**Background**

A company that runs small machining and welding cells needs a bench-mounted six-axis jointed arm. The arm will load parts, and operators will also use it with a dummy welding torch to teach weld paths. The company runs the arms itself and pays for their repairs. Each arm comes with the torch and a wired, hand-held teaching unit. The control cabinet is supplied separately.

**Goals**

- Carry 5 kg at the tool face, with a reach of 730 mm from the vertical axis to the wrist centre.
- Turn at least 150° either way about the vertical axis, without being able to wind up its wiring.
- Reach 200°/s at the first three axes and 250°/s at the wrist axes in short moves.
- Return to a taught point within ±0.1 mm.
- Hold its pose when power fails, and keep its position count.
- Let a fitter change any motor, belt or reducer on site without cutting a wire, and then recover the taught points.
- Bring two 4 mm air lines at least to the elbow.
- Leave none of its own wiring where it can snag.

**Constraints**

- 150 arms a year.
- At most 32 kg with torch and teaching unit.
- Base within 240 × 300 mm, cable plugs not counted. The benches have M10 holes on a 182 mm square.
- Tool face to ISO 9409-1-31.5-4-M5.
- 220 V supply; 1200 W of rated motor power in all.
- IP54, against coolant spray and grinding dust.
- The emergency stop and the enabling switch must work without software.
- The maker is a small machine builder. It has no permanent dies for metal parts, and its fitters assemble each arm by hand.

The designer's answer:

**What the shoulder has to hold**

The worst static case is the arm stretched level. Five kilograms at the flange, 0.73 m from the shoulder, gives 49 × 0.73 = 36 N m. I estimate the moving links at 13.2 kg with their centre 0.41 m out, which adds 53 N m. J2 must therefore hold about 89 N m, and by the same sum J3 holds about 36.

The reach is 76 mm from J1 forward to J2, 330 mm of upper arm, and 324 mm from J3 to the wrist centre (320 along, 52 across). That makes 730 mm.

Repeatability rules out gearing with backlash, so all six joints get strain wave reducers. Each has a crossed roller bearing that carries the next link. A 400 W motor at 3000 rpm gives 1.27 N m. Straight into a 100:1 reducer at 65% efficiency, that is 83 N m, too little for J2. A 24:32 belt ahead of the reducer raises it to 110 N m. The belt also moves the motor off the axis, which the wiring needs anyway.

| Axis | Motor, W | Belt and reducer | Rated / peak, N m | Speed at 5000 rpm, °/s |
|---|---|---|---|---|
| J1, J2 | 400 | 24:32, 100:1 | 110 / 204 | 225 |
| J3 | 200 | 24:32, 100:1 | 49 / 82 | 225 |
| J4 | 100 | 24:32, 80:1 | 22 / 43 | 280 |
| J5 | 50 | 24:24, 100:1 | 10.4 / 31 | 300 |
| J6 | 50 | direct, 80:1 | 7.7 / 19 | 375 |

The motors add up to exactly 1200 W. If the load's centre stands 100 mm beyond the flange, J5 sees 49 × 0.175 = 8.6 N m plus a little for the wrist, still under 10.4. Every motor has a spring-applied brake and an absolute encoder.

**Getting the wires through**

Wiring outside the arm would be easy to replace, but it would snag. I run it through the joints, so J1 to J4 have hollow reducers with their motors beside the axis. Acetal tubes that turn with the outputs keep the leads off the spinning input shafts. The tube bores are 25 mm at J1 and J2, 17 at J3 and 15 at J4. The motor plugs are 10 × 6 mm and 7 mm round, so they pass every tube and a reducer comes out without cutting a lead. A coupling in the upper arm parts the leads of J3 to J6.

Clips grip the bundle between joints, so it twists along each axis and pulls on no plug. At J5 the leads go through a hollow trunnion and twist over a free run of about 110 mm. Nothing passes J6, so its motor sits coaxially in the wrist. The air lines end at the elbow's far cover, where no link sweeps.

**An arm on one side**

A forked upper arm would hold turret and elbow from both sides. Its second cheek would cover the end of the turret's barrel, which is the way in to the J2 motor. I put the arm on one side and let the crossed rollers take the tilt.

A one-sided arm twists, so its section matters. The casting is a closed box 29 mm deep and 118 mm wide on average, with 5 mm walls. The wall's midline encloses 24 × 113 = 2700 mm², so its torsion constant is 4 × 2700² × 5 / 274 = 530,000 mm⁴. Over 330 mm that gives about 42 kN m/rad, before deducting two 34 mm core windows. Fifty newtons sideways at the flange, with the forearm square to the arm, is 20 N m and moves the flange about 0.2 mm. An open tray of the same walls would be tens of times softer. The harness lies in a tray above the box's deck, under a cover.

The box is only 19 mm deep inside, so the 60 mm J3 motor goes into the elbow. The J4 motor lies there too, on a milled bracket whose lip slides along a ledge and keeps the shaft parallel to J4. The forearm ends in a fork. The J5 reducer sits in one cheek, and a 6805 bearing on the trunnion supports the wrist from the other.

**Stopping J1**

J1 could wind up the whole harness without hitting anything. A steel block in the turret's foot meets a polyurethane buffer on a soft 12 mm pin at 172°, two degrees past the controller's limit. The pin bends in a runaway and is then renewed.

At 9 kN, 17 mm above the casting, the pin would press the mouth of a bare socket with about 230 MPa, above the yield of sand-cast A356. More depth alone would hardly help, as the slim pin bends in its socket. It therefore stands in a pressed-in steel bush, 20 mm wide and 40 deep. That leaves 9000 × (4/40 + 6 × 17/40²) / 20 = 74 MPa on the casting, or about 100 as the bush bends a little. The bush is 0.015 mm larger than its hole; that press adds 16 MPa and stretches the boss with 37, which makes about 140 in all. The base has to be heat treated to T6, which the model's plain A356 doesn't say yet, and then yields at about 165. The bush is of tempered 42CrMo4, harder than the pin. The 9 kN hold for a pin that yields at about 530 MPa. ISO 2338 allows up to 245 HV, near 780 MPa and 13 kN, which would make about 180 on the casting. So that only the pin gives, its hardness must be limited in the order, to a value still to be worked out.

**Making 150 a year**

Base, turret, upper arm, elbow, forearm and covers are sand castings in A356. Milling from solid can't make a closed box in one piece, and metal dies are ruled out. Sand asks for draft (1.2° on most outsides), walls of about 5 mm or more in the links and 3.5 mm in the covers, and 2 mm of stock on the main machined faces. Bearing and reducer seats are bored to H7.

The wrist body is milled from 6061 bar. The separate pulleys are turned from 6061 and their teeth milled; one of J4's is cut into its shaft. Motor plates are laser cut and bored, with slots of 3 mm travel to tension the belts. The J4 shaft and the trunnion are C45 because bearings are pressed on them. The flange and its hub are stainless, since tools are changed there often.

Covers seal on 1 mm NBR sheet squeezed to 0.8. The large reducers have O-rings, and every output has a lip seal.

**The teaching unit and torch**

The teaching unit has two ABS shells, moulded without slides; the three side holes are drilled. A silicone mat seals the keys. Stop button, enabling switch and mode key run in two channels straight through the cord to the cabinet's safety relay, and no processor takes part. The dummy torch locates on the flange's recess and dowel hole.

**Assembly and repair**

Motors and reducers are built up on the bench with their pulleys. In the base, the reducer goes in from above. The belt is hung on it from below, and the motor is pushed into the loop and drawn back in its slots. The turret follows, then the J2 drive and the upper arm. The elbow is built aside with both its drives and bolted on. The forearm is bolted through a 61 mm hole in its fork, which is then plugged. Wrist, harness and covers come last.

Notches at each joint take a 3 mm gauge at zero, and two 8 mm dowel holes put the base back in its place on the bench. Four lithium cells under the turret's upper cap keep the position count and can be changed one at a time.

**Check against the brief**

- 5 kg at 730 mm: met on motor torque, 89 N m against 110. With the load's centre 100 mm beyond the flange, J2 holds 94 N m and J3 41, still within their ratings. That is above their reducers' nominal 87 and 40, though under the allowed means of 140 and 49. An arm that works stretched out all day will wear both sooner. How many hours it does so must be asked of the buyer, and the reducers' life worked out from that.
- Turn: met, 170° either way; how the hard stop takes a runaway is to be tested. J2 to J6 have only the controller's limits, and if J4's fails, J4 can wind up its leads. That could tear 220 V leads and the forearm's earth wire together, so a guard against that is missed, and before release J4 needs a hard stop too. A fixed one leaves it less than 180° either way, down from 190°. The seam gives it 7 mm over the reducer's case and 4 over the screw heads, and how so low a stop takes a runaway without harm to the reducer has to be worked out.
- Speed: met by the gearing, 225°/s and 280°/s at the slowest axes. J2 at 200°/s under its full static load needs about 480 W from a 400 W motor, so it can do that only in short moves, which are to be tested.
- ±0.1 mm: to be tested.
- Power loss: the position count is met by the cells. Holding the pose is missed if a belt breaks, and otherwise to be tested: J2's brake must hold 89 / 133 = 0.67 N m at its motor. It holds through a belt, so a broken belt lets the arm drop. Before release J2 and J3 therefore each need a second belt beside the first, either of which holds the arm alone, and a look at both in every service. J4 and J5 hang on one belt each as well, and if it breaks, the wrist can swing down with its load. A second belt there, or a brake on the reducer's input, has to be worked out too. With pulleys 10 mm longer, J2's motor doesn't go into the turret as it is. It would stand 10 mm deeper and have to back off 21.5 mm to pass the reducer's pulley, so the end of its brake would come to 47 + 10 + 21.5 = 78.5 mm behind the turret's middle. Beyond 73 mm only the barrel leaves room, 74 mm from J2's axis, and the brake needs 49.6 − 3 + 30 = 76.6. The motor's sockets would clear the barrel's rim by only 1 mm. A wider and deeper barrel, the room in the elbow and the hold of pulleys that outreach the motors' 21 mm shafts have to be worked out.
- Repair without cutting wires, and recovery of taught points: met by the plugs, notches and dowels. J1's motor and belt come out from below, and its reducer can be changed only with that belt slackened, so for all three the arm must leave its bench. How closely points return is to be tested.
- Air lines: met, two to the elbow. A gripper's hoses run outside from there.
- No exposed wiring: met for the arm's own harness.
- Mass: met by estimate, 28.6 kg without the added belts, stop and any added brakes, which have 3.4 kg to spare; to be weighed.
- Base: met, 210 × 257 mm over the sockets, with holes on 182.
- Tool face, 220 V and 1200 W: met, with four M5 on a 31.5 mm circle, a 20 mm recess and a 5 mm dowel hole; all six motors are for 220 V, and 2 × 400 + 200 + 100 + 2 × 50 = 1200 W.
- IP54: to be tested.
- Stop and enabling without software: met on the arm's side by the wiring; the relay is in the cabinet.

Three more things need a trial. The stop pin's bush must still sit fast in its casting after a runaway. The model doesn't yet have J4's hard stop, the second belts at J2 and J3 with their longer pulleys, or a guard against a broken belt at J4 and J5. The torch plate passes the forearm by an estimated 2 mm at the ends of J5. The heavy bosses of the first castings should be sectioned for porosity.

design.py (build123d, millimetres) builds the pieces and their assembly, and ends with product, the parts list, where each made piece names the folder of its shop programs. Its other words: bodies: what moves as one, the first standing still; joins: how the copies of a body hold; joints: a tree, each at 0 in the pose drawn; couples: gears, screws, belts and cables; cables: drawn only; order: each copy with the way it comes from, and how far; show: about six seconds of the product at work; stands: false if it is held, hung or bolted down; mounted: what a wall, door or bench holds; yearly: how many are made in a year; spec: the ratings, loads, sizes and flows of such a product; drives: what moves each axis; tools: tool points with their payload. Part 1 of 4:

FILE: design.py
"""Six-axis jointed arm, 5 kg at 730 mm, with a dummy welding torch and its teach pendant."""

import math
from collections import defaultdict
from functools import cache
from itertools import pairwise
from typing import NamedTuple

from build123d import *


class Reducer(NamedTuple):
    """Strain wave unit. Heights count from the face that its case is bolted on, toward the output. A flat unit has its pilot on a neck round the output."""
    case: float
    case_ring: float
    flange: float
    output: float
    output_ring: float
    top: float
    screw: int
    thread: float
    gear: float
    hollow: float
    shaft: float
    tail: float
    neck: float = 0


class Servo(NamedTuple):
    side: float
    length: float
    brake: float
    encoder: float
    flange: float
    pilot: float
    ring: float
    shaft: float
    shoulder: float
    shaft_length: float


class Shell(NamedTuple):
    """Round receptacle: side and thickness of its flange, square of its screws, and diameters of its coupling, its rear barrel and its cable clamp."""
    side: float
    flange: float
    square: float
    front: float
    rear: float
    clamp: float

    @property
    def hole(self):
        return self.clamp + 0.6

    @property
    def screws(self):
        return ring(4, self.square * math.sqrt(2), 45)


class Pulley(NamedTuple):
    """HTD pulley with one flange, which is also its hub. With a hollow, it is bolted to the end of a hollow shaft."""
    teeth: int
    pitch: int
    bore: float
    width: float
    flange: float
    hub: float
    hollow: float = 0

    @property
    def radius(self):
        return self.teeth * self.pitch / math.tau - PITCH_LINE[self.pitch]


# Axes
J2_X, J2_Z = 76, 295  # shoulder, from the foot of J1
ARM_LENGTH = 330  # J2 to J3
J4_Z = 52  # forearm axis above J3
FOREARM_LENGTH = 320  # J3 to the wrist centre
FLANGE_X = 75  # wrist centre to the tool flange

HEADING, LEAN, DROP, TOOL_TURN = -22, 45, 52.5, 35

# Shop standards
WALL, COVER_WALL = 5, 3.5
STOCK = 2  # on cast faces that are machined
DRAFT, POCKET_DRAFT = 1.2, 2
GAP = 2  # between two links
GASKET, GASKET_GAP = 1, 0.8  # rubber sheet, free and squeezed
LEAD_IN, FIT = 0.5, 0.02  # chamfer of a seat; what a pilot is smaller than its H7 bore
PITCH = {2.5: 0.45, 3: 0.5, 4: 0.7, 5: 0.8, 6: 1, 8: 1.25, 10: 1.5}
CLEARANCE = {2.5: 2.9, 3: 3.4, 4: 4.5, 5: 5.5, 6: 6.6, 10: 11}
HEAD = {2.5: 4.5, 3: 5.5, 4: 7, 5: 8.5, 6: 10}
WASHER = 9, 0.8  # M4
DOWEL, DOWEL_DEPTH, DOWEL_PLAY = 3, 4, 0.8  # one clocks each reducer's case and each output; how far it goes into either part, and the room at its end
DOWEL_WALL, DOWEL_SLOT = 0.6, 0.3  # these dowels are spring pins, ISO 8752, which give, so that the pilot beside them alone centres; the slot as fitted
MARK, MARK_DEPTH = 3, 1.5  # zero marks: at an axis's zero a 3 mm gauge enters the notches of both links

# Drives, all
SIZE_25 = Reducer(case=110, case_ring=102, flange=16, output=85, output_ring=77, top=26, screw=4, thread=10, gear=63.5, hollow=29, shaft=38, tail=17)
SIZE_20 = Reducer(case=90, case_ring=84, flange=12, output=70, output_ring=62, top=24, screw=3, thread=9, gear=51, hollow=21, shaft=30, tail=17)
SIZE_17 = Reducer(case=80, case_ring=74, flange=12, output=60, output_ring=54, top=22, screw=3, thread=9, gear=43, hollow=19, shaft=25, tail=18)
FLAT_17 = Reducer(case=62, case_ring=56, flange=12, output=40, output_ring=27, top=25, screw=3, thread=7, gear=43, hollow=0, shaft=8, tail=9, neck=48)
FLAT_14 = Reducer(case=55, case_ring=49, flange=9, output=34, output_ring=27, top=22, screw=3, thread=7, gear=35.6, hollow=9, shaft=8, tail=9, neck=40)
CASE_PILOT, SHAFT_COLLAR, SHAFT_FLAT = 5, 6, 0.6  # hollow units: length of the pilot, place of the pulley's shoulder, depth of a flat
FLAT_RECESS, FLAT_NOSE, FLAT_CUP, FLAT_DOWEL = 38, 5, 13, 8  # flat units: recess toward the input; how far the output stands out of the neck, and over the cup; radius of its dowel
SEAT_WALL, WEB = 9, 8  # under a case, and over an output
SERVO_400 = Servo(side=60, length=114, brake=28, encoder=24, flange=7, pilot=50, ring=70, shaft=14, shoulder=3.5, shaft_length=21)
SERVO_200 = SERVO_400._replace(length=97)
SERVO_100 = Servo(side=40, length=95, brake=26, encoder=17, flange=6, pilot=30, ring=46, shaft=8, shoulder=6.5, shaft_length=15)
SERVO_50 = SERVO_100._replace(length=86)
SERVO_J6 = Servo(side=40, length=68, brake=18, encoder=13, flange=0, pilot=22, ring=30, shaft=8, shoulder=3.5, shaft_length=14)
MOTOR_PILOT = 2.5
KEY_SIDE, KEY_LENGTH, KEY_DEPTH = 5, 14, 3  # DIN 6885 A, for a 14 mm shaft
PITCH_LINE = {5: 0.57, 3: 0.38}  # HTD 5M and 3M: over the tips
GROOVE = {5: (2.16, 1.65, 0.48), 3: (1.28, 0.95, 0.28)}  # depth, radius of the floor, radius of the tips; the belts' teeth are 3.05 x 2.06 and 1.75 x 1.2
LARGE_PULLEY = Pulley(teeth=32, pitch=5, bore=SIZE_25.shaft, width=11, flange=54, hub=6, hollow=SIZE_25.hollow)
J3_PULLEY = LARGE_PULLEY._replace(bore=SIZE_20.shaft, hollow=SIZE_20.hollow)
PULLEY_SCREW, PULLEY_WEB, PULLEY_RECESS, SHAFT_THREAD = 2.5, 3, 3, 6
MOTOR_PULLEY = Pulley(teeth=24, pitch=5, bore=SERVO_400.shaft, width=11, flange=41, hub=7)
SMALL_PULLEY = Pulley(teeth=24, pitch=3, bore=SERVO_100.shaft, width=7.5, flange=26, hub=1)
J4_PULLEY = Pulley(teeth=32, pitch=3, bore=19.5, width=8, flange=33, hub=0)
CENTRES, J4_CENTRES, J5_CENTRES = 49.6, 38.8, 85.5  # belts 240-5M, 162-3M and 243-3M
J3_MOTOR_ANGLE, J4_MOTOR_ANGLE, J5_MOTOR_ANGLE = 26, 36.5, 187
POST_END, PLATE, SLIDE = 27, 6, 3  # motor plates: depth of their posts under the seat, thickness, travel
COLLAR, COLLAR_RIM, TUBE_WALL = 2, 4, 1.5  # cable tubes
BEARING_6805, BEARING_6806, BEARING_PRESS = (25, 37, 7), (30, 42, 7), 0.015  # m5 on either shaft
FLOAT = 0.6  # end play left to either bearing, since its reducer locates the shaft
CUSHION, CLIP_WIDTH, CLIP_REACH, LUG_HEIGHT = 1.5, 10, 7.5, 12  # harness clips: band with its rubber, width, from the bundle to the screw; height of the cast lugs under them
TRUNK_CLIP, ARM_CLIP, WRIST_CLIP = 15, 13, 9  # DIN 3016: they squeeze bundles that settle to 16, 14.3 and 9.7

# Base
FOOT_SIDE, FOOT_HEIGHT, FOOT_RADIUS, BOLT_SQUARE = 210, 14, 14, 182
COLUMN_SIDE, COLUMN_HEIGHT, COLUMN_RADIUS, COLUMN_EDGE = 182, 188, 30, 8
J1_SEAT, J1_MOTOR_ANGLE = 198, 225
BOX_WIDTH, BOX_HEIGHT, BOX_Y = 144, 94, 130  # connector box at the rear
FLOOR, HATCH, HATCH_RECESS, HATCH_DEPTH, SHEET = 13, 150, 172, 7, 3
PANEL, PANEL_SHEET, PANEL_WINDOW, PANEL_Z = (136, 78), 4, (114, 54, 10), 50
POWER_AT, SIGNAL_AT, EARTH_AT, AIR_AT, AIR_PITCH = (-32, 0), (36, 13), (4, 2), (20, -15), 24  # 28 mm of room between the cables' coupling nuts of 50 and 32
SHELL_28 = Shell(side=50.8, flange=3.2, square=39.7, front=44.5, rear=41.3, clamp=42.9)  # MIL-DTL-5015, shell 28
SHELL_16 = Shell(side=31, flange=2, square=24.6, front=25.4, rear=23.8, clamp=25)  # MIL-DTL-26482, shell 16
UNION, UNION_HOLE, UNION_FLATS, UNION_LENGTH = 12, 12.3, 17, 15  # bulkhead unions for the air, each on a rubber washer
BASE_DOWEL, BASE_DOWEL_X, BASE_DOWEL_DEPTH = 8, 96, 9  # H7, for two pins in the bench
STOP_RADIUS, STOP_ANGLE, STOP_TURN = 94, 135, 172  # J1 hard stop: place of its pin, and the turn at which it is met
STOP_PIN, STOP_PIN_LENGTH, STOP_PIN_DEPTH, BUFFER = 12, 50, 26, (18, 22)  # the soft pin yields at 9 kN, so with its buffer it takes a runaway's 55 J in 9 mm, and is then renewed
STOP_BUSH, BUSH_PRESS = (20, 40), 0.015  # diameter and depth of the pin's steel socket, which spreads its thrust in the casting; what it is larger than its hole
STOP_BLOCK, STOP_BLOCK_X, STOP_BLOCK_SCREWS = (56, 10), (58, 73, 98), ((67, -18), (67, 18))  # width and height; heel, shoulder and tip

# Turret
TOWER_RADIUS = 78
BARREL_RADIUS, BARREL_END, CAP_RADIUS, CAP_HEIGHT = 81, 112, 75, 24
J2_SEAT = 76  # near faces of turret and elbow, from the arm's middle plane
LID_SLOPE, LID_Z, LID_OPENING = 25, 353, (112, 102)  # sloping back, its height on J1
BARREL_OPENING, CAP_RING, RIM = 128, 137, 13
TRAY, TRAY_EAR, HOLDER, HOLDER_X, BOARD_X, BATTERY_BOARD, SPACER = (100, 78), 56, (62, 55, 11.2), 17, -32, (30, 62), 4

# Upper arm
SHOULDER_RADIUS, ELBOW_RADIUS = 66, 52
ARM_INNER, ARM_WEB, ARM_RIM, ARM_COVER_HEIGHT = J2_SEAT + GAP, 110, 118, 16
ARM_POSTS = (92, 245), (-26, 26)  # the cover's inner screws
ARM_DECK, ARM_WINDOWS, ARM_WINDOW = 107, (120, 215), 34  # the wall that closes the arm to a box, and the holes that its core leaves by
ARM_CLIP_X, COUPLING_X, COUPLING_EAR = (64, 272), 168, 29

# Elbow
ELBOW_TOP, ELBOW_ROUND, ELBOW_FAR, ELBOW_COVER_HEIGHT = 104, 57, 68, 16
ELBOW_CORNERS = (54, -26), (113, ELBOW_TOP), (-6, ELBOW_TOP), (-42, 76)
SEAM_X = 185  # J4 parting, from J3
NECK = (30, 66, -40, 101, 24), (70, 65, -24, 102, 22), (110, 61, -9, 102, 20), (150, 55, -2, 103, 17), (SEAM_X + STOCK, 51, 0, 104, 16)  # x, half width, bottom, top, corner
NECK_LINE, ELBOW_SPARES = 160, ((-23, 54), (-18, 67), (-13, 80), (52, 42), (61, 60))  # a groove across the neck; blind M3 holes that stay empty, since the upper arm sweeps over them
AIR_SPOTS, FITTING_X, FITTING_Z, PAD_RISE = ((-27, -6), (-7, -22)), (0, 40), (28, 58), 2  # pads on the far cover, which no link sweeps: air outlets, and four M4 for the user's valve or clips
J4_SEAT, J4_BEARING, BULKHEAD, J4_MOTOR_FACE = 168, 119, 11, 91
LEDGE, LEDGE_Y, LEDGE_Z = (22, 63), (53, 65), 76  # under the J4 bracket: its ends, its underside and face, its edge
BRACKET_Z, BRACKET_FOOT, BRACKET_HEEL, BRACKET_WEB, BRACKET_LIP = (74, 90), 8, (77, 89), (51.7, 55.5), (6, 4)
BRACKET_SCREWS, BRACKET_SLOT = ((33, 83), (56, 83)), (-1, 3)  # the slots' ends, from the screws

# Forearm, from the wrist centre
FOREARM_START = SEAM_X + GAP - FOREARM_LENGTH
FOREARM_HALF, CHEEK_RADIUS, FOREARM_EDGE = 52, 49, 18
CHEEK_INNER, CHEEK_OUTER, CHEEK_RIM, SLOT_X = 31.5, 46, 6.5, -58
CHEEK_COVER = (0, 0, 0), (8, 2, 2.5), (15, 6, 8), (20, 13, 17), (22, 21, 28)  # height, inset at the flanks, inset at the rear
CHEEK_ROOM = (-STOCK, 3.6, 3.6), (7, 5.6, 6), (13.5, 10, 12), (18.3, 21.5, 28)  # 2.5 or more from all that it covers, for a casting that strays 1.5
J5_FACE, FORK_HATCH, WIRING_WINDOW = 27.5, 61, (55, 76)

# Wrist, from its centre
WRIST_SIDE, WRIST_TAIL, WRIST_FACE, WRIST_EDGE, NOSE_END = 60, -44, 30, 10, 56
MOTOR_ROOM, BOLT_ROOM, ADAPTER, SPIGOT, TRUNNION_BORE, TRUNNION_FLANGE = 42, 34, 5, 2, 21, 4
FLANGE_DIAMETER, FLANGE_RING, FLANGE_RECESS, FLANGE_DOWEL = 40, 31.5, 20, 5  # ISO 9409-1-31.5-4-M5
HUB_LENGTH, HUB_SPIGOT, HUB_RING, FLANGE_WEB = 6, (37, 1.5), 12.5, 3  # the hub under the flange keeps the reducer's screws off the tool's face
DRIVE_PINS = (0, 16), (0, -15)  # two dowels between hub and flange, at unequal radii so that it goes on one way
CARRIER_LENGTH, CARRIER_FLANGE, CARRIER_DOGS, INSERT = 19, 2.4, 4, (7, 1.5)  # the J5 tube, from the J6 motor's side; shank and collar of the rubber insert in its mouth
NOSE_DOWEL_DEPTH = 5  # one dowel runs from the wrist through adapter and case into the nose cap

# Torch, from the flange
TOOL_PLATE, POST, POST_X, POST_END_Z, STEM, STEM_LENGTH, STEM_DEPTH = (56, 10), 16, -19, -60, 8, 50, 10
TOOL_PLATE_CHAMFER = 3  # on its upper rim, which passes the forearm's cast skin at either end of J5
TOOL_SPIGOT = FLANGE_RECESS - 0.1  # with room to go into the flange's recess beside the solid dowel
POST_SCREWS, POST_BORE_END = (-23, -34), -18
CLAMP, CLAMP_X = (28, 16, 22), -23
TORCH_Z, TORCH_START, TORCH_BEND_X, TORCH_BEND, TORCH_RADIUS, TORCH_RUN, TORCH_TUBE = -74, -64, -8, 48, 24, 42, (8, 2)
HANDLE, NOZZLE, TORCH_THREAD = (13, 26), (12, 44), 10

# Pendant, from the middle of its face
PENDANT_AT, PENDANT_TURN, PENDANT_TILT = (48, -294, 63), -5, 13
PENDANT_OUTLINE = (-148, 100, 14), (-126, -88, 20), (-66, -114, 90), (146, -112, 40), (144, 0, 14), (120, 6, 6), (120, 50, 6), (148, 56, 14), (148, 112, 26)  # x, y, radius
PENDANT_WALL, PENDANT_FACE, PENDANT_SEAM, PENDANT_DEPTH = 3, 4, 13, 36
GRIP_RIDGE, FEET, ENABLE_Y, ENABLE_Z = (44, 142, 18, -100, 9), ((104, 78, 17), (110, -80, 14)), 36, -53  # ridge: sizes and middle; feet: x, y, radius
STAND_ROOT, BOSS_ROOT = PENDANT_WALL / 2, PENDANT_WALL / 4  # radii at the floor: of ridge and feet, and of the screw boss that shares the tall foot's load
CORD_Z, CORD_BAY = -23, 32
SHELL_DRAFT, SOLE_DRAFT, BOSS_DRAFT = 1.5, 3, 1
SCREEN, SCREEN_AT, DISPLAY = (138, 58), (5, 15), (148, 66, 7)
BEZEL, BEZEL_DEPTH, PALM_RIBS, PALM_RIB_Y = (160, 96, 5, 5, 10), 0.5, (40, 50, 60, 70), (-96, -64)  # recess round the screen: sizes and middle
KEY, KEY_HEIGHT = (9, 8), 1.5
MAT, KEY_WEB, BOARD = 3, (1, 0.6), 1.6  # web: width and thickness
MAT_TONGUE, MAT_GROOVE, MAT_HOLE = (1.4, 1.2, 0.3), (1.1, 1.8), 5.8  # the mat seals by tongues squeezed in the shell's grooves (width, height, lead-in; width, depth), and by holes that hug the bosses
STOP_AT, MODE_AT, WHEEL_AT, WHEEL, PANEL_HOLE = (122, 82), (78, 92), (120, 28, -21), (36, 20), 16
PENDANT_BOARD = (-128, 80), (-128, 40), (-112, -87), (68, -87), (74, -103), (122, -99), (122, -52), (112, -46), (112, 62), (98, 80)
PENDANT_BOARD_SCREWS = (-80, 60), (-80, -24), (5, 57), (5, -30), (79, 57), (79, -28), (-50, -72), (66, -70), (-113, 6)
PENDANT_SCREWS = (-134, 89), (-62, 92), (10, 94), (100, 99), (136, 66), (132, -24), (131, -84), (60, -101), (4, -100), (-52, -98), (-120, -70), (-130, 15)
SEAM_RIM, SEAM_GROOVE, SEAM_TONGUE, SEAM_STRIP = 5.4, (1.1, 4.3, 3.4), (1.6, PENDANT_WALL, 2), (1.2, 4.2, 2)  # width of the upper rim; insets and heights: the tongue squeezes the sponge strip by 30%


def polar(radius, angle):
    return radius * math.cos(math.radians(angle)), radius * math.sin(math.radians(angle))


def ring(count, diameter, phase=0):
    return tuple(polar(diameter / 2, phase + k * 360 / count) for k in range(count))


def grid(xs, ys):
    return tuple((x, y) for x in xs for y in ys)


def row(start, pitch, count):
    return tuple(start + k * pitch for k in range(count))


def mirrored(spots):
    return tuple((x, -y) for x, y in spots)


def shifted(spots, by):
    return tuple((x + by[0], y + by[1]) for x, y in spots)


def lean(depth, angle=DRAFT):
    return depth * math.tan(math.radians(angle))


def near(y, x=0, z=0):
    """Plane that looks toward -y, y from the middle; its coordinates are x and z."""
    return Plane((x, -y, z), (1, 0, 0), (0, -1, 0))


def far(y, x=0, z=0):
    """Plane that looks toward +y; its coordinates are x and -z."""
    return Plane((x, y, z), (1, 0, 0), (0, 1, 0))


def ahead(x, z=0):
    """Plane that looks toward +x; its coordinates are y and z."""
    return Plane((x, 0, z), (0, 1, 0), (1, 0, 0))


def level(z):
    return Plane.XY.offset(z)


def back(plane, offset=0):
    """The plane moved by offset and seen from its other side."""
    return Plane(plane.offset(offset).origin, plane.x_dir, -plane.z_dir)


# Frames of the links
BASE = Location()
TURRET = Rot(0, 0, HEADING)
ARM = TURRET * Pos(J2_X, 0, J2_Z) * Rot(0, -LEAN, 0)
ELBOW = ARM * Pos(ARM_LENGTH, 0, 0) * Rot(0, LEAN + DROP, 0)
FOREARM = ELBOW * Pos(FOREARM_LENGTH, 0, J4_Z)
WRIST = FOREARM * Rot(0, 90 - DROP, 0)
TOOL = Pos((WRIST * Pos(FLANGE_X, 0, 0)).position) * Rot(0, 0, HEADING + TOOL_TURN)
PENDANT = Pos(PENDANT_AT) * Rot(0, 0, PENDANT_TURN) * Rot(PENDANT_TILT, 0, 0)

# Each reducer's seat, in the link that carries its case and in the link on its output
J1_CASE, J1_OUTPUT = Plane((0, 0, J1_SEAT), (*polar(1, J1_MOTOR_ANGLE), 0), (0, 0, 1)), level(J1_SEAT)
J2_CASE, J2_OUTPUT = Plane((J2_X, -J2_SEAT, J2_Z), (-1, 0, 0), (0, -1, 0)), near(J2_SEAT)
J3_CASE, J3_OUTPUT = near(J2_SEAT), near(J2_SEAT, ARM_LENGTH)
J4_CASE, J4_OUTPUT = ahead(J4_SEAT, J4_Z), ahead(J4_SEAT - FOREARM_LENGTH)
J5_CASE = J5_OUTPUT = near(-J5_FACE - FLAT_17.top)
J6_CASE = ahead(WRIST_FACE + ADAPTER)
FLANGE_LENGTH = FLANGE_X - WRIST_FACE - ADAPTER - FLAT_14.top - HUB_LENGTH
J6_OUTPUT = back(level(FLANGE_LENGTH + HUB_LENGTH + FLAT_14.top))
LID = Plane(Pos(0, 0, LID_Z) * Rot(0, -LID_SLOPE, 0))

J3_MOTOR, J4_MOTOR, J5_MOTOR = polar(CENTRES, J3_MOTOR_ANGLE), polar(J4_CENTRES, J4_MOTOR_ANGLE), polar(J5_CENTRES, J5_MOTOR_ANGLE)
PLATE_SCREWS = grid((CENTRES - 16, CENTRES - 5), (-37, 37))
J3_PLATE_SCREWS = polar(45.5, 85), polar(44, -35), polar(43.5, -65)
J5_PLATE_SCREWS = (-113, J5_MOTOR[1]), (-54, 15), (-50, -27)
J3_PHASE, J6_PHASE = 10, 30  # turn the J3 case's bolts clear of the posts, and the J6 case's clear of the wrist's side bores

UP = Align.CENTER, Align.CENTER, Align.MIN
DOWN = Align.CENTER, Align.CENTER, Align.MAX


def case_bolts(r, phase=0):
    return ring(6 if r.neck else 12, r.case_ring, phase)


def case_dowel(r, phase=0):
    return ring(1, r.case_ring, phase + 180 / len(case_bolts(r)))


def output_dowel(r):
    return ring(1, 2 * FLAT_DOWEL if r.neck else r.output_ring)


def output_bolts(r):
    return ring(12, r.output_ring, 15) if r.output > SIZE_17.output else ring(8, r.output_ring, 22.5)


def motor_bolts(m):
    return ring(2 if m.ring == SERVO_100.ring else 4, m.ring, 45)


# Machined features. Each goes into its plane from the side that the plane looks to.


class Tapped(NamedTuple):
    plane: Plane
    spots: tuple
    size: int
    depth: float
    through: bool = False

    @property
    def drilled(self):
        return self.depth + 3.5 * PITCH[self.size]

    def cut(self):
        with Locations(self.plane), Locations(*self.spots):
            Cylinder(self.size / 2, self.depth + self.through * 2.5 * PITCH[self.size], align=DOWN, mode=Mode.SUBTRACT)
            Cylinder((self.size - PITCH[self.size]) / 2, self.drilled, align=DOWN, mode=Mode.SUBTRACT)


class Drilled(NamedTuple):
    """Plain holes. With head, the plane is the floor of a counterbore of that diameter, which reaches up by sunk."""
    plane: Plane
    spots: tuple
    d: float
    depth: float
    head: float = 0
    sunk: float = 0

    def cut(self):
        with Locations(self.plane), Locations(*self.spots):
            Cylinder(self.d / 2, self.depth, align=DOWN, mode=Mode.SUBTRACT)
            if self.head:
                Cylinder(self.head / 2, self.sunk, align=UP, mode=Mode.SUBTRACT)


class Bore(NamedTuple):
    """Round pocket. A seat is H7 and has a lead-in."""
    plane: Plane
    d: float
    depth: float
    seat: bool = False

    def cut(self):
        with Locations(self.plane):
            Cylinder(self.d / 2, self.depth, align=DOWN, mode=Mode.SUBTRACT)
            if self.seat:
                Cone(self.d / 2 - LEAD_IN, self.d / 2 + LEAD_IN, 2 * LEAD_IN, align=DOWN, mode=Mode.SUBTRACT)


class Mark(NamedTuple):
    """Zero mark: a notch along a radius of a joint's face, cut in the set-up of that face's dowel hole."""
    plane: Plane
    angle: float
    start: float
    end: float
    depth: float = MARK_DEPTH

    @property
    def spots(self):
        return polar(self.end, self.angle), polar(self.start, self.angle)

    def cut(self):
        add(prism(bar(*self.spots, MARK), self.plane, -self.depth), mode=Mode.SUBTRACT)


def dowel_hole(plane, spots, depth=DOWEL_DEPTH + DOWEL_PLAY):
    return Drilled(plane, spots, DOWEL, depth)


def machine(*features):
    for feature in features:
        feature.cut()


def face_off(plane):
    split(bisect_by=plane, keep=Keep.BOTTOM)


def case_seat(plane, r, phase=0):
    """Pilot bore, bolt ring and dowel hole for a reducer's case."""
    return Bore(plane, r.output, SEAT_WALL + 0.5, True), Tapped(plane, case_bolts(r, phase), r.screw, SEAT_WALL, True), dowel_hole(plane, case_dowel(r, phase))


def output_seat(plane, r, mouth, web):
    """Room for the case and its screw heads, pilot bore, cable hole, bolt ring and dowel hole in the link on a reducer's output."""
    step, face = max(r.flange + r.screw + 1, mouth), back(plane, r.top)
    return (*[Bore(back(plane, mouth), r.case + 4, step - mouth)] * (step > mouth), Bore(back(plane, step), r.output, r.top - step, True),
            Bore(face, r.hollow - 0.8, web + STOCK + 0.5), Drilled(face, output_bolts(r), CLEARANCE[r.screw], web + STOCK), dowel_hole(face, output_dowel(r)))


# Outlines, each a function of how far it is set in, and bodies raised from them


def rounded(width, height, radius, x=0, y=0):
    def outline(inset=0):
        with BuildSketch() as sketch:
            with Locations((x, y)):
                RectangleRounded(width - 2 * inset, height - 2 * inset, max(radius - inset, 1))
        return sketch.face()
    return outline


def disc(radius, x=0, y=0):
    return lambda inset=0: Face(Wire.make_circle(radius - inset, Plane((x, y, 0))))


def inside(outline, by):
    return lambda inset=0: outline(by + inset)


def bar(a, b, width):
    """Round-ended bar from a to b."""
    def outline(inset=0):
        with BuildSketch() as sketch:
            SlotCenterPoint(((a[0] + b[0]) / 2, (a[1] + b[1]) / 2), b, width - 2 * inset)
        return sketch.face()
    return outline


def filleted(corners):
    """Outline through corners (x, y, radius)."""
    def outline(inset=0):
        with BuildSketch() as sketch:
            Polygon(*[corner[:2] for corner in corners], align=None)
            for x, y, radius in corners:
                if radius:
                    fillet(vertices().sort_by_distance((x, y))[0], radius)
            if inset:
                offset(amount=-inset)
        return sketch.face()
    return outline


def link_outline(r1, r2, length):
    """Two circles and their common tangents."""
    turn = math.degrees(math.acos((r1 - r2) / length))
    (ax, ay), (bx, by) = polar(r1, turn), polar(r2, turn)
    with BuildSketch() as outline:
        with BuildLine():
            ThreePointArc((ax, ay), (-r1, 0), (ax, -ay))
            Line((ax, -ay), (length + bx, -by))
            ThreePointArc((length + bx, -by), (length + r2, 0), (length + bx, by))
            Line((length + bx, by), (ax, ay))
        make_face()
    return outline.face()


def drafted(outline, plane, height, angle=DRAFT, edge=0, root=0):
    """The outline raised from the plane with draft, its far edge and its root rounded."""
    pull = Axis(plane.origin, plane.z_dir * height)
    with BuildPart() as solid:
        extrude(plane * outline(0), abs(height), pull.direction)
        if angle:
            draft(solid.faces().sort_by(pull)[1:-1], Plane(plane.origin, z_dir=pull.direction), angle)
        for end, radius in (-1, edge), (0, root):
            if radius:
                fillet(solid.faces().sort_by(pull)[end].edges(), radius)
    return solid.part


def prism(outline, plane, height):
    return drafted(outline, plane, height, 0)


def band(outline, plane, start, end, height, angle=0):
    """Wall that follows the outline between two insets, drafted on both sides."""
    with BuildPart() as wall:
        add(drafted(inside(outline, start), plane, height, angle))
        add(drafted(inside(outline, end), plane, height, -angle), mode=Mode.SUBTRACT)
    return wall.part


def turned(profile, plane=Plane.XY):
    """Body of revolution about the plane's normal, through points (radius, height)."""
    with BuildPart() as solid:
        with BuildSketch(Plane(plane.origin, plane.x_dir, -plane.y_dir)):
            with BuildLine():
                Polyline(*profile, close=True)
            make_face()
        revolve(axis=Axis(plane.origin, plane.z_dir))
    return solid.part


def sleeve(bore, outside, start, end):
    return (bore / 2, start), (outside / 2, start), (outside / 2, end), (bore / 2, end)


# The harness is gripped on both sides of J1 to J5, by clips and by the insert in the J5 tube, and each cast link has an earth stud


class Clip(NamedTuple):
    """Cushioned P-clip: its screw stands at the plane's origin, and the bundle runs along the plane's y."""
    plane: Plane
    d: float

    def bundle(self, run=0):
        return tuple(self.plane.from_local_coords((-self.d / 2 - CLIP_REACH, run, self.d / 2 + CUSHION)))

    def holes(self, *studs):
        """For its own screw, and for earth studs on the same lug."""
        return Tapped(self.plane, ((0, 0), *studs), 4, 8)


PAD = ARM_DECK + 4
BASE_CLIP = Clip(Plane((-TRUNK_CLIP / 2 - CLIP_REACH, 56, PANEL_Z + TRUNK_CLIP / 2 + CUSHION), (-1, 0, 0), (0, 0, -1)), TRUNK_CLIP)
TURRET_CLIP, TURRET_STUD = Clip(far(35, 130, 280), TRUNK_CLIP), (0, -24)
ARM_CLIPS = [Clip(Plane((x, -PAD, ARM_CLIP / 2 + CLIP_REACH), (0, 0, 1), (0, -1, 0)), ARM_CLIP) for x in ARM_CLIP_X]
ELBOW_CLIP, ELBOW_STUD = Clip(Plane((-18, 4, 26), (-1, 0, 0), (0, 1, 0)), ARM_CLIP), (16, 0)
FOREARM_CLIP, FOREARM_STUD = Clip(Plane((-91, -40, 31), (0, 0, 1), (0, -1, 0)), WRIST_CLIP), (-54, -17)


def lug(holes, reach):
    """A boss with its stock round each hole, on a rib that goes as far as reach, to the wall."""
    return [body for spot in holes.spots
            for body in (prism(disc(6, *spot), holes.plane.offset(STOCK), -LUG_HEIGHT - STOCK - 1), prism(bar(spot, *shifted([spot], reach), WALL), holes.plane.offset(-1), 1 - LUG_HEIGHT))]


def skimmed(holes):
    return [prism(disc(7, *spot), holes.plane, 2 * STOCK) for spot in holes.spots]


# Base


def posts(plane, outlines):
    """Posts for a motor plate, standing inward from a reducer's seat, with their stock."""
    return [drafted(outline, plane.offset(-SEAT_WALL + 2), SEAT_WALL - 2 - POST_END - STOCK, POCKET_DRAFT) for outline in outlines]


PLATE_POSTS = [bar(a, b, 13) for a, b in zip(PLATE_SCREWS[:2], PLATE_SCREWS[2:])]
column_outline = rounded(COLUMN_SIDE, COLUMN_SIDE, COLUMN_RADIUS)
box_outline = rounded(BOX_WIDTH, BOX_Y + 2 * STOCK, 8, y=BOX_Y / 2 + STOCK)
STOP_SPOT = polar(STOP_RADIUS, STOP_ANGLE)
PANEL_PLANE = far(BOX_Y, z=PANEL_Z)
PANEL_SCREWS = grid((-62, 0, 62), (-33, 33))
HATCH_SCREWS = ring(4, (HATCH + HATCH_RECESS) / 2)
BASE_SEAT = case_seat(J1_CASE, SIZE_25)
BASE_PIN_HOLE = Drilled(level(COLUMN_HEIGHT), (STOP_SPOT,), *STOP_BUSH)
BASE_MARK = Mark(level(J1_SEAT), 90, TOWER_RADIUS - 8, TOWER_RADIUS + 3)
BASE_DOWEL_HOLES = Drilled(back(level(0)), ring(2, 2 * BASE_DOWEL_X), BASE_DOWEL, BASE_DOWEL_DEPTH)
BASE_BOLTS = Drilled(level(FOOT_HEIGHT - STOCK), ring(4, BOLT_SQUARE * math.sqrt(2), 45), CLEARANCE[10], FOOT_HEIGHT, 20, STOCK)
BASE_RECESS = Bore(back(level(0)), HATCH_RECESS, HATCH_DEPTH)
BASE_HATCH_HOLES = Tapped(back(level(HATCH_DEPTH)), HATCH_SCREWS, 4, FLOOR - HATCH_DEPTH, True)
BASE_POST_HOLES = Tapped(back(J1_CASE, -POST_END), PLATE_SCREWS, 4, 11)
BASE_PANEL_HOLES = Tapped(PANEL_PLANE, PANEL_SCREWS, 4, 9, True)


@cache
def base_skin():
    with BuildPart() as skin:
        add(drafted(rounded(FOOT_SIDE, FOOT_SIDE, FOOT_RADIUS), level(-STOCK), FOOT_HEIGHT + STOCK, edge=1.5))
        add(drafted(column_outline, level(0), COLUMN_HEIGHT, edge=COLUMN_EDGE))
        fillet(skin.faces().filter_by(Plane.XY).sort_by(Axis.Z)[1].inner_wires()[0].edges(), 2.2)
        add(drafted(box_outline, level(-STOCK), BOX_HEIGHT + STOCK, edge=5))
        with Locations(level(COLUMN_HEIGHT - 3)):
            Cone(TOWER_RADIUS + 6, TOWER_RADIUS - 1, J1_SEAT + STOCK - COLUMN_HEIGHT + 3, align=UP)
    return skin.part


@cache
def base_room():
    """What the core leaves hollow."""
    with BuildPart() as room:
        add(drafted(inside(column_outline, WALL + 0.3), level(FLOOR), COLUMN_HEIGHT - WALL - FLOOR, edge=4, root=3))
        add(drafted(rounded(BOX_WIDTH - 12, BOX_Y - 8, 4, y=BOX_Y / 2 - 4), level(FLOOR), BOX_HEIGHT - WALL - FLOOR, 0.5, 2.5, 2.5))
        with Locations(level(COLUMN_HEIGHT - WALL - 1)):
            Cone(TOWER_RADIUS - 1, TOWER_RADIUS - 6, J1_SEAT - SEAT_WALL - COLUMN_HEIGHT + WALL + 1, align=UP)
        add(prism(disc(HATCH / 2), level(-STOCK), FLOOR + STOCK + 1))
        add(prism(disc(SIZE_25.output / 2 - STOCK), level(COLUMN_HEIGHT), J1_SEAT + STOCK - COLUMN_HEIGHT))
        add(posts(J1_CASE, PLATE_POSTS), mode=Mode.SUBTRACT)
        add(drafted(bar(STOP_SPOT, polar(STOP_RADIUS + 6, STOP_ANGLE), STOP_BUSH[0] + 12), level(COLUMN_HEIGHT - 2), -STOP_BUSH[1] - 2, POCKET_DRAFT), mode=Mode.SUBTRACT)
        add(lug(BASE_CLIP.holes(), (0, COLUMN_SIDE / 2 - BASE_CLIP.plane.origin.Y)), mode=Mode.SUBTRACT)
        add(prism(bar((0, COLUMN_SIDE / 2 - BASE_CLIP.plane.origin.Y), (0, 22), WALL), BASE_CLIP.plane.offset(-LUG_HEIGHT), PANEL_Z - BOX_HEIGHT + 2 * LUG_HEIGHT), mode=Mode.SUBTRACT)
    return room.part


@cache
def make_base():
    with BuildPart() as base:
        add(base_skin())
        add(base_room(), mode=Mode.SUBTRACT)
        for plane in level(J1_SEAT), back(level(0)), PANEL_PLANE:
            face_off(plane)
        add(prism(disc(HATCH / 2 - 3), J1_CASE.offset(-POST_END), -2 * STOCK), mode=Mode.SUBTRACT)
        add(prism(rounded(*PANEL_WINDOW), PANEL_PLANE, -10), mode=Mode.SUBTRACT)
        add(skimmed(BASE_CLIP.holes()), mode=Mode.SUBTRACT)
        machine(*BASE_SEAT, BASE_MARK, BASE_PIN_HOLE, BASE_BOLTS, BASE_DOWEL_HOLES, BASE_RECESS, BASE_HATCH_HOLES, BASE_POST_HOLES, BASE_PANEL_HOLES, BASE_CLIP.holes())
    return base.part


# Turret

TOWER_FOOT = J1_SEAT + GAP
TOWER_FLOOR = J1_SEAT + SIZE_25.top + WEB
BARREL_PLANE = far(BARREL_END, J2_X, J2_Z)
CAP_SCREWS = ring(6, CAP_RING)
TRAY_SCREWS = grid((0,), (-TRAY_EAR, TRAY_EAR))
J1_RANGE = -170 - (90 + HEADING), 170 - (90 + HEADING)  # the base's front looks to -y
STOP_SEAT = Plane((0, 0, TOWER_FOOT + STOP_BLOCK[1]), (*polar(1, STOP_ANGLE - 90), 0), (0, 0, -1))  # opposite the pin when J1 is at zero
TURRET_STOP_HOLES = Tapped(STOP_SEAT, STOP_BLOCK_SCREWS, 6, 10)
TURRET_MARKS = Mark(back(level(TOWER_FOOT)), 180, TOWER_RADIUS - 8, TOWER_RADIUS + 2), Mark(J2_CASE, 90, SHOULDER_RADIUS - 6, SHOULDER_RADIUS + 8)
TURRET_LUG_HOLES = TURRET_CLIP.holes(TURRET_STUD)
TURRET_FOOT = output_seat(J1_OUTPUT, SIZE_25, GAP, WEB)
TURRET_BOLT_FACE = Bore(level(TOWER_FLOOR + STOCK), SIZE_25.output + 1, STOCK)
TURRET_SEAT = case_seat(J2_CASE, SIZE_25)
TURRET_POST_HOLES = Tapped(back(J2_CASE, -POST_END), PLATE_SCREWS, 4, 11)
TURRET_END_HOLES = Tapped(BARREL_PLANE, CAP_SCREWS, 4, 7.5)
TURRET_LID_HOLES = Tapped(LID, CAP_SCREWS + TRAY_SCREWS, 4, 7.5)


def barrel(radius, start, end, edge, far_edge=0):
    """Round body about J2 that tapers both ways from the middle plane."""
    with BuildPart() as body:
        with BuildSketch(Plane((J2_X, 0, J2_Z))):
            Polygon((0, start), (radius - lean(-start), start), (radius, 0), (radius - lean(end), end), (0, end), align=None)
            fillet(vertices().group_by(Axis.Y)[0].sort_by(Axis.X)[-1], edge)
            if far_edge:
                fillet(vertices().group_by(Axis.Y)[-1].sort_by(Axis.X)[-1], far_edge)
        revolve(axis=Axis((J2_X, 0, J2_Z), (0, 1, 0)))
    return body.part


def tower(radius, foot, under_lid, edge=0):
    with BuildPart() as body:
        with Locations(level(foot)):
            Cylinder(radius, LID_Z, align=UP, rotation=(0, 0, 180))
        face_off(LID.offset(-under_lid))
        if edge:
            fillet(body.faces().filter_by(GeomType.PLANE).edges(), edge)
    return body.part


@cache
def turret_skin():
    with BuildPart() as skin:
        add(tower(TOWER_RADIUS, TOWER_FOOT - STOCK, -STOCK))
        add(barrel(BARREL_RADIUS, -J2_SEAT - STOCK - 0.5, BARREL_END + STOCK, 4))
    return skin.part


@cache
def turret_room():
    """What the core leaves hollow."""
    with BuildPart() as room:
        add(tower(TOWER_RADIUS - WALL, TOWER_FLOOR + STOCK, RIM, 3))
        add(barrel(BARREL_RADIUS - WALL, -BARREL_RADIUS, BARREL_END - RIM, 3, 3))
        face_off(near(J2_SEAT - SEAT_WALL))
        add(prism(disc(SIZE_25.case / 2 + 8), level(TOWER_FLOOR + STOCK), -40), mode=Mode.SUBTRACT)
        add(prism(disc(BARREL_OPENING / 2), BARREL_PLANE.offset(STOCK), -RIM - STOCK - 1))
        add(prism(disc(SIZE_25.output / 2 - STOCK), J2_CASE.offset(STOCK + 0.5), -SEAT_WALL - 2 * STOCK))
        add(prism(rounded(*LID_OPENING, 30), LID.offset(STOCK), -RIM - STOCK - 6))
        add(posts(J2_CASE, PLATE_POSTS) + lug(TURRET_LUG_HOLES, (20, 0)), mode=Mode.SUBTRACT)
        add([prism(disc(8, *spot), STOP_SEAT, -TURRET_STOP_HOLES.drilled - WALL) for spot in STOP_BLOCK_SCREWS], mode=Mode.SUBTRACT)
    return room.part


@cache
def turret_hollow():
    """The cored room under the turret's floor."""
    return turned(((0, -STOCK), (SIZE_25.case / 2, -STOCK), (SIZE_25.case / 2 - 1, 17), (SIZE_25.output / 2 - STOCK, 17), (SIZE_25.output / 2 - 3, 22), (0, 22)), level(TOWER_FOOT))


@cache
def make_turret():
    with BuildPart() as turret:
        add(turret_skin())
        add([turret_room(), turret_hollow()], mode=Mode.SUBTRACT)
        for plane in back(level(TOWER_FOOT)), J2_CASE, BARREL_PLANE, LID:
            face_off(plane)
        add(prism(rounded(TOWER_RADIUS, STOP_BLOCK[0], 1, TOWER_RADIUS), STOP_SEAT, STOP_BLOCK[1]), mode=Mode.SUBTRACT)
        add([prism(inside(post, -2), J2_CASE.offset(-POST_END), -2 * STOCK) for post in PLATE_POSTS] + skimmed(TURRET_LUG_HOLES), mode=Mode.SUBTRACT)
        machine(*TURRET_FOOT, TURRET_BOLT_FACE, *TURRET_SEAT, *TURRET_MARKS, TURRET_STOP_HOLES, TURRET_POST_HOLES, TURRET_END_HOLES, TURRET_LID_HOLES, TURRET_LUG_HOLES)
    return turret.part


STOP_BLOCK_HOLES = Drilled(level(3.5), STOP_BLOCK_SCREWS, CLEARANCE[6], 3.5, HEAD[6] + 1, STOP_BLOCK[1] - 3.5)


def stop_block_outline():
    """It lies in a slot of the turret's foot, which takes the blow; the buffer beds in either flank of its tooth."""
    (heel, shoulder, tip), half, flank = STOP_BLOCK_X, STOP_BLOCK[0] / 2 - 0.2, BUFFER[0] / 2 + 0.5
    x, y = polar(STOP_RADIUS, 180 - STOP_TURN)
    tooth = y - BUFFER[0] / 2
    with BuildSketch() as outline:
        with BuildLine():
            Polyline((heel, 0), (heel, half), (shoulder, half), (x - flank, tooth + flank))
            RadiusArc((x - flank, tooth + flank), (x, tooth), -flank)
            Polyline((x, tooth), (tip, tooth), (tip, 0))
            mirror(about=Plane.XZ)
        make_face()
        fillet(vertices().filter_by(lambda v: abs(v.Y) > 1 and abs(v.X - x) > 1), 2)
    return outline.face()


def make_stop_block():
    with BuildPart() as block:
        extrude(stop_block_outline(), STOP_BLOCK[1], (0, 0, 1))
        machine(STOP_BLOCK_HOLES)
    return block.part


def make_stop_bush():
    """z = 0 at its foot; the pin stands on the step in its bore."""
    d, length = STOP_BUSH
    return turned_piece(Turned(stepped(0, (d + BUSH_PRESS, length)), bored(0, (STOP_PIN / 2, length - STOP_PIN_DEPTH), (STOP_PIN, length))))


# Upper arm


def arm_outline(inset=0):
    return link_outline(SHOULDER_RADIUS - inset, ELBOW_RADIUS - inset, ARM_LENGTH)


def arm_half(x):
    return SHOULDER_RADIUS + (ELBOW_RADIUS - SHOULDER_RADIUS) * x / ARM_LENGTH


ARM_SCREWS = (polar(SHOULDER_RADIUS - 8, 145), polar(SHOULDER_RADIUS - 8, -145), *shifted((polar(ELBOW_RADIUS - 8, 40), polar(ELBOW_RADIUS - 8, -40)), (ARM_LENGTH, 0)),
              *grid(*ARM_POSTS), *((COUPLING_X, side * (arm_half(COUPLING_X) - 8)) for side in (1, -1)))
COUPLING_SCREWS = grid((0,), (-COUPLING_EAR, COUPLING_EAR))
ARM_ENDS = (J2_OUTPUT, SIZE_25), (J3_OUTPUT, SIZE_20)
ARM_SEATS = [output_seat(plane, r, GAP, ARM_WEB - J2_SEAT - r.top) for plane, r in ARM_ENDS]
ARM_BOLT_FACES = [Bore(plane.offset(ARM_WEB + STOCK - J2_SEAT), r.output + 1, STOCK) for plane, r in ARM_ENDS]
ARM_COVER_HOLES = Tapped(near(ARM_RIM), ARM_SCREWS, 4, 8)
ARM_EARTH_HOLE = Tapped(near(ARM_WEB), ((-26, 0),), 4, WEB, True)
ARM_PAD_HOLES = Tapped(near(PAD), (*[(clip.plane.origin.X, clip.plane.origin.Z) for clip in ARM_CLIPS], *shifted(COUPLING_SCREWS, (COUPLING_X, 0))), 4, PAD - ARM_DECK + WALL, True)
ARM_MARKS = Mark(back(near(ARM_INNER)), 180, SIZE_25.case / 2, SHOULDER_RADIUS + 2), Mark(back(near(ARM_INNER, ARM_LENGTH)), 0, SIZE_20.case / 2, ELBOW_RADIUS + 2)


@cache
def arm_room():
    """What the core leaves hollow: the box between the two reducers, and over its deck the tray for the harness."""
    top, floor, deck = ARM_RIM + STOCK, ARM_INNER + WALL, ARM_DECK - WALL
    with BuildPart() as room:
        add(drafted(inside(arm_outline, WALL + lean(top - deck)), near(deck), floor - deck, DRAFT, 3, 3))
        add([prism(disc(r.case / 2 + 8), plane, deck - J2_SEAT) for plane, r in ARM_ENDS], mode=Mode.SUBTRACT)
        add(drafted(inside(arm_outline, WALL), near(top), ARM_DECK - top, DRAFT, 2))
        add([prism(disc(ARM_WINDOW / 2, x), near(deck), WALL) for x in ARM_WINDOWS])
        add([drafted(disc(r.output / 2 + 3), plane.offset(deck - J2_SEAT), ARM_WEB + STOCK - deck, POCKET_DRAFT) for plane, r in ARM_ENDS], mode=Mode.SUBTRACT)
        add([drafted(disc(6, *spot), near(deck), PAD + STOCK - deck, POCKET_DRAFT) for spot in ARM_PAD_HOLES.spots], mode=Mode.SUBTRACT)
        add([drafted(disc(6, *spot), near(deck), top - deck + 1, POCKET_DRAFT) for spot in ARM_SCREWS], mode=Mode.SUBTRACT)
    return room.part


@cache
def arm_skin():
    with BuildPart() as skin:
        add(drafted(arm_outline, near(ARM_RIM + STOCK), ARM_INNER - ARM_RIM - STOCK, edge=2))
        for plane, r in ARM_ENDS:
            step = r.flange + r.screw + 1 - STOCK
            add(turned(((0, 0), (r.case / 2, 0), (r.case / 2 - 1, step), (r.output / 2 - STOCK, step), (r.output / 2 - 3, r.top - STOCK), (0, r.top - STOCK)), plane), mode=Mode.SUBTRACT)
    return skin.part


@cache
def make_upper_arm():
    with BuildPart() as arm:
        add(arm_skin())
        add(arm_room(), mode=Mode.SUBTRACT)
        face_off(near(ARM_RIM))
        add(skimmed(ARM_PAD_HOLES), mode=Mode.SUBTRACT)
        machine(*ARM_SEATS[0], *ARM_SEATS[1], *ARM_BOLT_FACES, *ARM_MARKS, ARM_COVER_HOLES, ARM_PAD_HOLES, ARM_EARTH_HOLE)
    return arm.part

# Elbow


def elbow_outline(inset=0):
    """Side of the elbow's box: flat top, slanted front, round about J3."""
    front, *_, rear = ELBOW_CORNERS
    leave = lambda p, way: polar(ELBOW_ROUND, math.degrees(math.atan2(p[1], p[0]) + way * math.acos(ELBOW_ROUND / math.hypot(*p))))
    with BuildSketch() as outline:
        with BuildLine():
            FilletPolyline(leave(front, -1), *ELBOW_CORNERS, leave(rear, 1), radius=12)
            ThreePointArc(leave(rear, 1), polar(ELBOW_ROUND, 240), leave(front, -1))
        make_face()
        if inset:
            offset(amount=-inset, kind=Kind.INTERSECTION)
    return outline.face()


def neck_section(x, half, bottom, top, corner, inset=0):
    """Rounded section whose top and bottom fall from the middle plane with draft."""
    half, bottom, top, fall = half - inset, bottom + inset, top - inset, lean(half, 1.5)
    with BuildSketch(ahead(x)) as section:
        Polygon((0, bottom), (half, bottom + fall), (half, top - fall), (0, top), (-half, top - fall), (-half, bottom + fall), align=None)
        fillet(vertices().filter_by(lambda v: abs(v.X) > 1), corner - inset)
    return section.sketch


ELBOW_SCREWS = (99, 94), (0, 94), (-47, 10), (-25, -41), (68, 26)
ELBOW_PLANE = far(ELBOW_FAR)
ELBOW_J3_SEAT = case_seat(J3_CASE, SIZE_20, J3_PHASE)
ELBOW_POST_HOLES = Tapped(back(J3_CASE, -POST_END), mirrored(J3_PLATE_SCREWS), 4, 11)
ELBOW_SIDE_HOLES = Tapped(ELBOW_PLANE, mirrored(ELBOW_SCREWS), 4, 9, True)
ELBOW_LEDGE_HOLES = Tapped(far(LEDGE_Y[1]), mirrored(BRACKET_SCREWS), 4, LEDGE_Y[1] - LEDGE_Y[0], True)
ELBOW_LUG_HOLES = ELBOW_CLIP.holes(ELBOW_STUD)
ELBOW_SPARE_HOLES = Tapped(J3_CASE, ELBOW_SPARES, 3, 5)
ELBOW_MARKS = Mark(J3_CASE, 90, ELBOW_RADIUS - 3, ELBOW_RADIUS + 8), Mark(ahead(SEAM_X, J4_Z), 90, FOREARM_HALF - 5, FOREARM_HALF + 2)
LEDGE_LANES = [((LEDGE[0] - 5, -z), (LEDGE[1] + 5, -z)) for z in row(LEDGE_Z + 3, 6, 3)]  # of a 10 mm cutter: the ledge's face, and then its end
LEDGE_END = (LEDGE[0] - 5, 5 - LEDGE_Z), (LEDGE[0] - 5, -BRACKET_Z[1] - 1)
ELBOW_MOUTH = Bore(ahead(SEAM_X, J4_Z), SIZE_17.case + 5, SEAM_X - J4_SEAT)
ELBOW_J4_SEAT = case_seat(J4_CASE, SIZE_17)
ELBOW_BEARING_FACE = Bore(ahead(J4_BEARING + STOCK, J4_Z), BEARING_6806[1] + 12, STOCK)
ELBOW_BEARING_SEAT = Bore(ahead(J4_BEARING, J4_Z), BEARING_6806[1], BEARING_6806[2] + FLOAT, True)  # the outer ring slides in it
ELBOW_SHAFT_HOLE = Bore(ahead(J4_BEARING - ELBOW_BEARING_SEAT.depth, J4_Z), BEARING_6806[1] - 4, BULKHEAD - ELBOW_BEARING_SEAT.depth + 0.5)


@cache
def elbow_skin():
    with BuildPart() as skin:
        add(drafted(elbow_outline, near(0), J2_SEAT + STOCK, edge=6))
        add(drafted(elbow_outline, near(0), -ELBOW_FAR - STOCK))
        loft([neck_section(*sizes) for sizes in NECK])
        add([drafted(rounded(2.5, 10, 1, NECK_LINE, ELBOW_TOP + 3.3), near(0), side * NECK[-1][1], -DRAFT) for side in (1, -1)], mode=Mode.SUBTRACT)
    return skin.part


@cache
def elbow_room():
    """What the core leaves hollow."""
    with BuildPart() as room:
        loft([neck_section(*sizes, WALL - 0.5) for sizes in NECK])
        face_off(ahead(J4_SEAT - SEAT_WALL))
        add(drafted(inside(elbow_outline, WALL), near(0), J2_SEAT - SEAT_WALL, edge=3))
        add(drafted(inside(elbow_outline, WALL), near(0), -ELBOW_FAR - STOCK))
        add(prism(rounded(2 * ELBOW_FAR - 6, 2 * ELBOW_FAR, 5), ahead(J4_BEARING - BULKHEAD + 4, J4_Z), WALL), mode=Mode.SUBTRACT)
        add(prism(disc(BEARING_6806[1] / 2 + 5), ahead(J4_BEARING - BULKHEAD, J4_Z), BULKHEAD + STOCK), mode=Mode.SUBTRACT)
        add(turned(((0, J4_BEARING - BULKHEAD - 1), (BEARING_6806[1] / 2 - 4, J4_BEARING - BULKHEAD - 1), (BEARING_6806[1] / 2 - 4, J4_BEARING + 5), (SIZE_17.output / 2 - STOCK, J4_BEARING + 10),
                    (SIZE_17.output / 2 - STOCK, J4_SEAT + STOCK), (SIZE_17.case / 2, J4_SEAT + STOCK), (SIZE_17.case / 2, SEAM_X + STOCK), (0, SEAM_X + STOCK)), ahead(0, J4_Z)))
        add(prism(disc(SIZE_20.output / 2 - STOCK), J3_CASE.offset(STOCK), -SEAT_WALL - 2 * STOCK))
        add(posts(J3_CASE, [disc(6, *spot) for spot in J3_PLATE_SCREWS]), mode=Mode.SUBTRACT)
        add([prism(disc(6, *spot), ELBOW_PLANE.offset(-ELBOW_SIDE_HOLES.depth), ELBOW_SIDE_HOLES.depth + 2 * STOCK) for spot in ELBOW_SIDE_HOLES.spots], mode=Mode.SUBTRACT)
        add(prism(filleted([(LEDGE[0] - STOCK, LEDGE_Z, 2), (LEDGE[1], LEDGE_Z, 2), (LEDGE[1], ELBOW_TOP, 1), (LEDGE[0] - STOCK, ELBOW_TOP, 1)]), near(-LEDGE_Y[0]), LEDGE_Y[0] - LEDGE_Y[1] - STOCK), mode=Mode.SUBTRACT)
        add(lug(ELBOW_LUG_HOLES, (18, 0)), mode=Mode.SUBTRACT)
    return room.part


@cache
def make_elbow():
    with BuildPart() as elbow:
        add(elbow_skin())
        add(elbow_room(), mode=Mode.SUBTRACT)
        for plane in J3_CASE, ELBOW_PLANE, ahead(SEAM_X):
            face_off(plane)
        add([prism(disc(7, *spot), J3_CASE.offset(-POST_END), -2 * STOCK) for spot in J3_PLATE_SCREWS], mode=Mode.SUBTRACT)
        add([*[prism(bar(*lane, 10), ELBOW_LEDGE_HOLES.plane, 2 * STOCK) for lane in LEDGE_LANES], prism(bar(*LEDGE_END, 10), ELBOW_LEDGE_HOLES.plane, -BRACKET_LIP[1] - 1), *skimmed(ELBOW_LUG_HOLES)], mode=Mode.SUBTRACT)
        machine(*ELBOW_J3_SEAT, *ELBOW_MARKS, ELBOW_SPARE_HOLES, ELBOW_POST_HOLES, ELBOW_SIDE_HOLES, ELBOW_LEDGE_HOLES, ELBOW_LUG_HOLES,
                ELBOW_MOUTH, *ELBOW_J4_SEAT, ELBOW_BEARING_FACE, ELBOW_BEARING_SEAT, ELBOW_SHAFT_HOLE)
    return elbow.part


# Forearm


def forearm_outline(inset=0, start=FOREARM_START - STOCK - 1, corner=0):
    """Side of the forearm: it tapers to the round of the cheeks."""
    turn = 90 + math.degrees(math.atan2(CHEEK_RADIUS - FOREARM_HALF, -FOREARM_START))
    x, z = polar(CHEEK_RADIUS - inset, turn)
    rear = z + (x - start) / math.tan(math.radians(turn))
    with BuildSketch() as outline:
        with BuildLine():
            ThreePointArc((x, -z), (CHEEK_RADIUS - inset, 0), (x, z))
            Polyline((x, z), (start, rear), (start, -rear), (x, -z))
        make_face()
        if corner:
            fillet(vertices().group_by(Axis.X)[0], corner)
    return outline.face()


def cheek_outline(inset=0, rear=None):
    return forearm_outline(CHEEK_RIM + inset, FOREARM_START + 1 + (inset if rear is None else rear), 12)


FOREARM_FLANGE = J4_SEAT + SIZE_17.top + WEB - FOREARM_LENGTH  # its inner face
CHEEK_SCREWS = polar(38.5, 45), polar(38.5, -45), *grid((-30,), (-39, 39)), *grid((FOREARM_START + 5,), (-30, 30))  # 4 from the cover's edge, so that their counterbores open cleanly
CHEEK_SEAT = J5_FACE + FLAT_17.top - FLAT_17.flange
FOREARM_FOOT = output_seat(J4_OUTPUT, SIZE_17, SEAM_X + GAP - J4_SEAT, WEB)
FOREARM_HATCH = Bore(ahead(SLOT_X), FORK_HATCH, WALL + 0.5)
BOLT_FACE, BOLT_FACE_DEPTH = grid((FOREARM_FLANGE + 10,), (10 - WIRING_WINDOW[1] / 2, WIRING_WINDOW[1] / 2 - 10)), CHEEK_OUTER + SIZE_17.output / 2  # milled through the window
FOREARM_PLATE_HOLES = Tapped(far(CHEEK_OUTER), mirrored(J5_PLATE_SCREWS), 4, 8, True)
FOREARM_STUD_HOLE = Tapped(near(CHEEK_OUTER), (FOREARM_STUD,), 4, 8)
FOREARM_DOWEL_HOLE = dowel_hole(far(CHEEK_SEAT), mirrored(case_dowel(FLAT_17)))
J5_MARK_Y = -(CHEEK_INNER + WRIST_SIDE / 2) / 2  # the gauge lies along the gap between cheek and nose
FOREARM_MARKS = Mark(back(ahead(FOREARM_START)), 270, FOREARM_HALF - 5, FOREARM_HALF + 2), Drilled(ahead(CHEEK_RADIUS), ((J5_MARK_Y, 0),), MARK, 6)


def cheek_features(side):
    """Either cheek has the same seat: for the J5 reducer on the far side, for the trunnion on the near side."""
    return (Bore(side(CHEEK_OUTER), FLAT_17.case + 2, CHEEK_OUTER - CHEEK_SEAT), Bore(side(CHEEK_SEAT), FLAT_17.neck, CHEEK_SEAT - CHEEK_INNER + STOCK + 0.5, True),
            Tapped(side(CHEEK_SEAT), case_bolts(FLAT_17), 3, CHEEK_SEAT - CHEEK_INNER, True), Tapped(side(CHEEK_OUTER), CHEEK_SCREWS, 3, 7))


@cache
def forearm_skin():
    with BuildPart() as skin:
        add(drafted(forearm_outline, near(0), FOREARM_HALF))
        fillet(skin.faces().sort_by(Axis.Y)[0].edges().sort_by(Axis.X)[1:], FOREARM_EDGE)
        face_off(near(CHEEK_OUTER + STOCK))
        mirror(about=Plane.XZ)
    return skin.part


@cache
def forearm_room():
    """What the core leaves hollow: the motor's room with its windows, and the fork."""
    side, face = CHEEK_OUTER - WEB, CHEEK_OUTER + STOCK
    with BuildPart() as room:
        add(drafted(rounded(2 * side, 2 * (FOREARM_HALF - WALL - 1.5), 12), ahead(FOREARM_FLANGE + STOCK), SLOT_X - WALL - FOREARM_FLANGE - STOCK, 0, 2.5, 2.5))
        add(prism(rounded(SERVO_50.side + 4, SERVO_50.side + 4, 4, J5_MOTOR[0] - 0.5, J5_MOTOR[1]), near(0), -face))
        add(prism(rounded(*WIRING_WINDOW, 10, FOREARM_FLANGE + STOCK + WIRING_WINDOW[0] / 2), near(0), face))
        add(prism(disc(FORK_HATCH / 2 - STOCK), ahead(SLOT_X - WALL - 1), WALL + 2 * STOCK))
        add(prism(rounded(2 * (CHEEK_INNER - STOCK), 2 * FOREARM_HALF + 40, 1), ahead(SLOT_X + STOCK), CHEEK_RADIUS - SLOT_X + 20))
        add(prism(disc(FLAT_17.neck / 2 - STOCK), near(face), -2 * face))
        add(prism(bar((0, 0), (12, 0), 12), FOREARM_CLIP.plane.offset(STOCK), -LUG_HEIGHT - STOCK), mode=Mode.SUBTRACT)
    return room.part
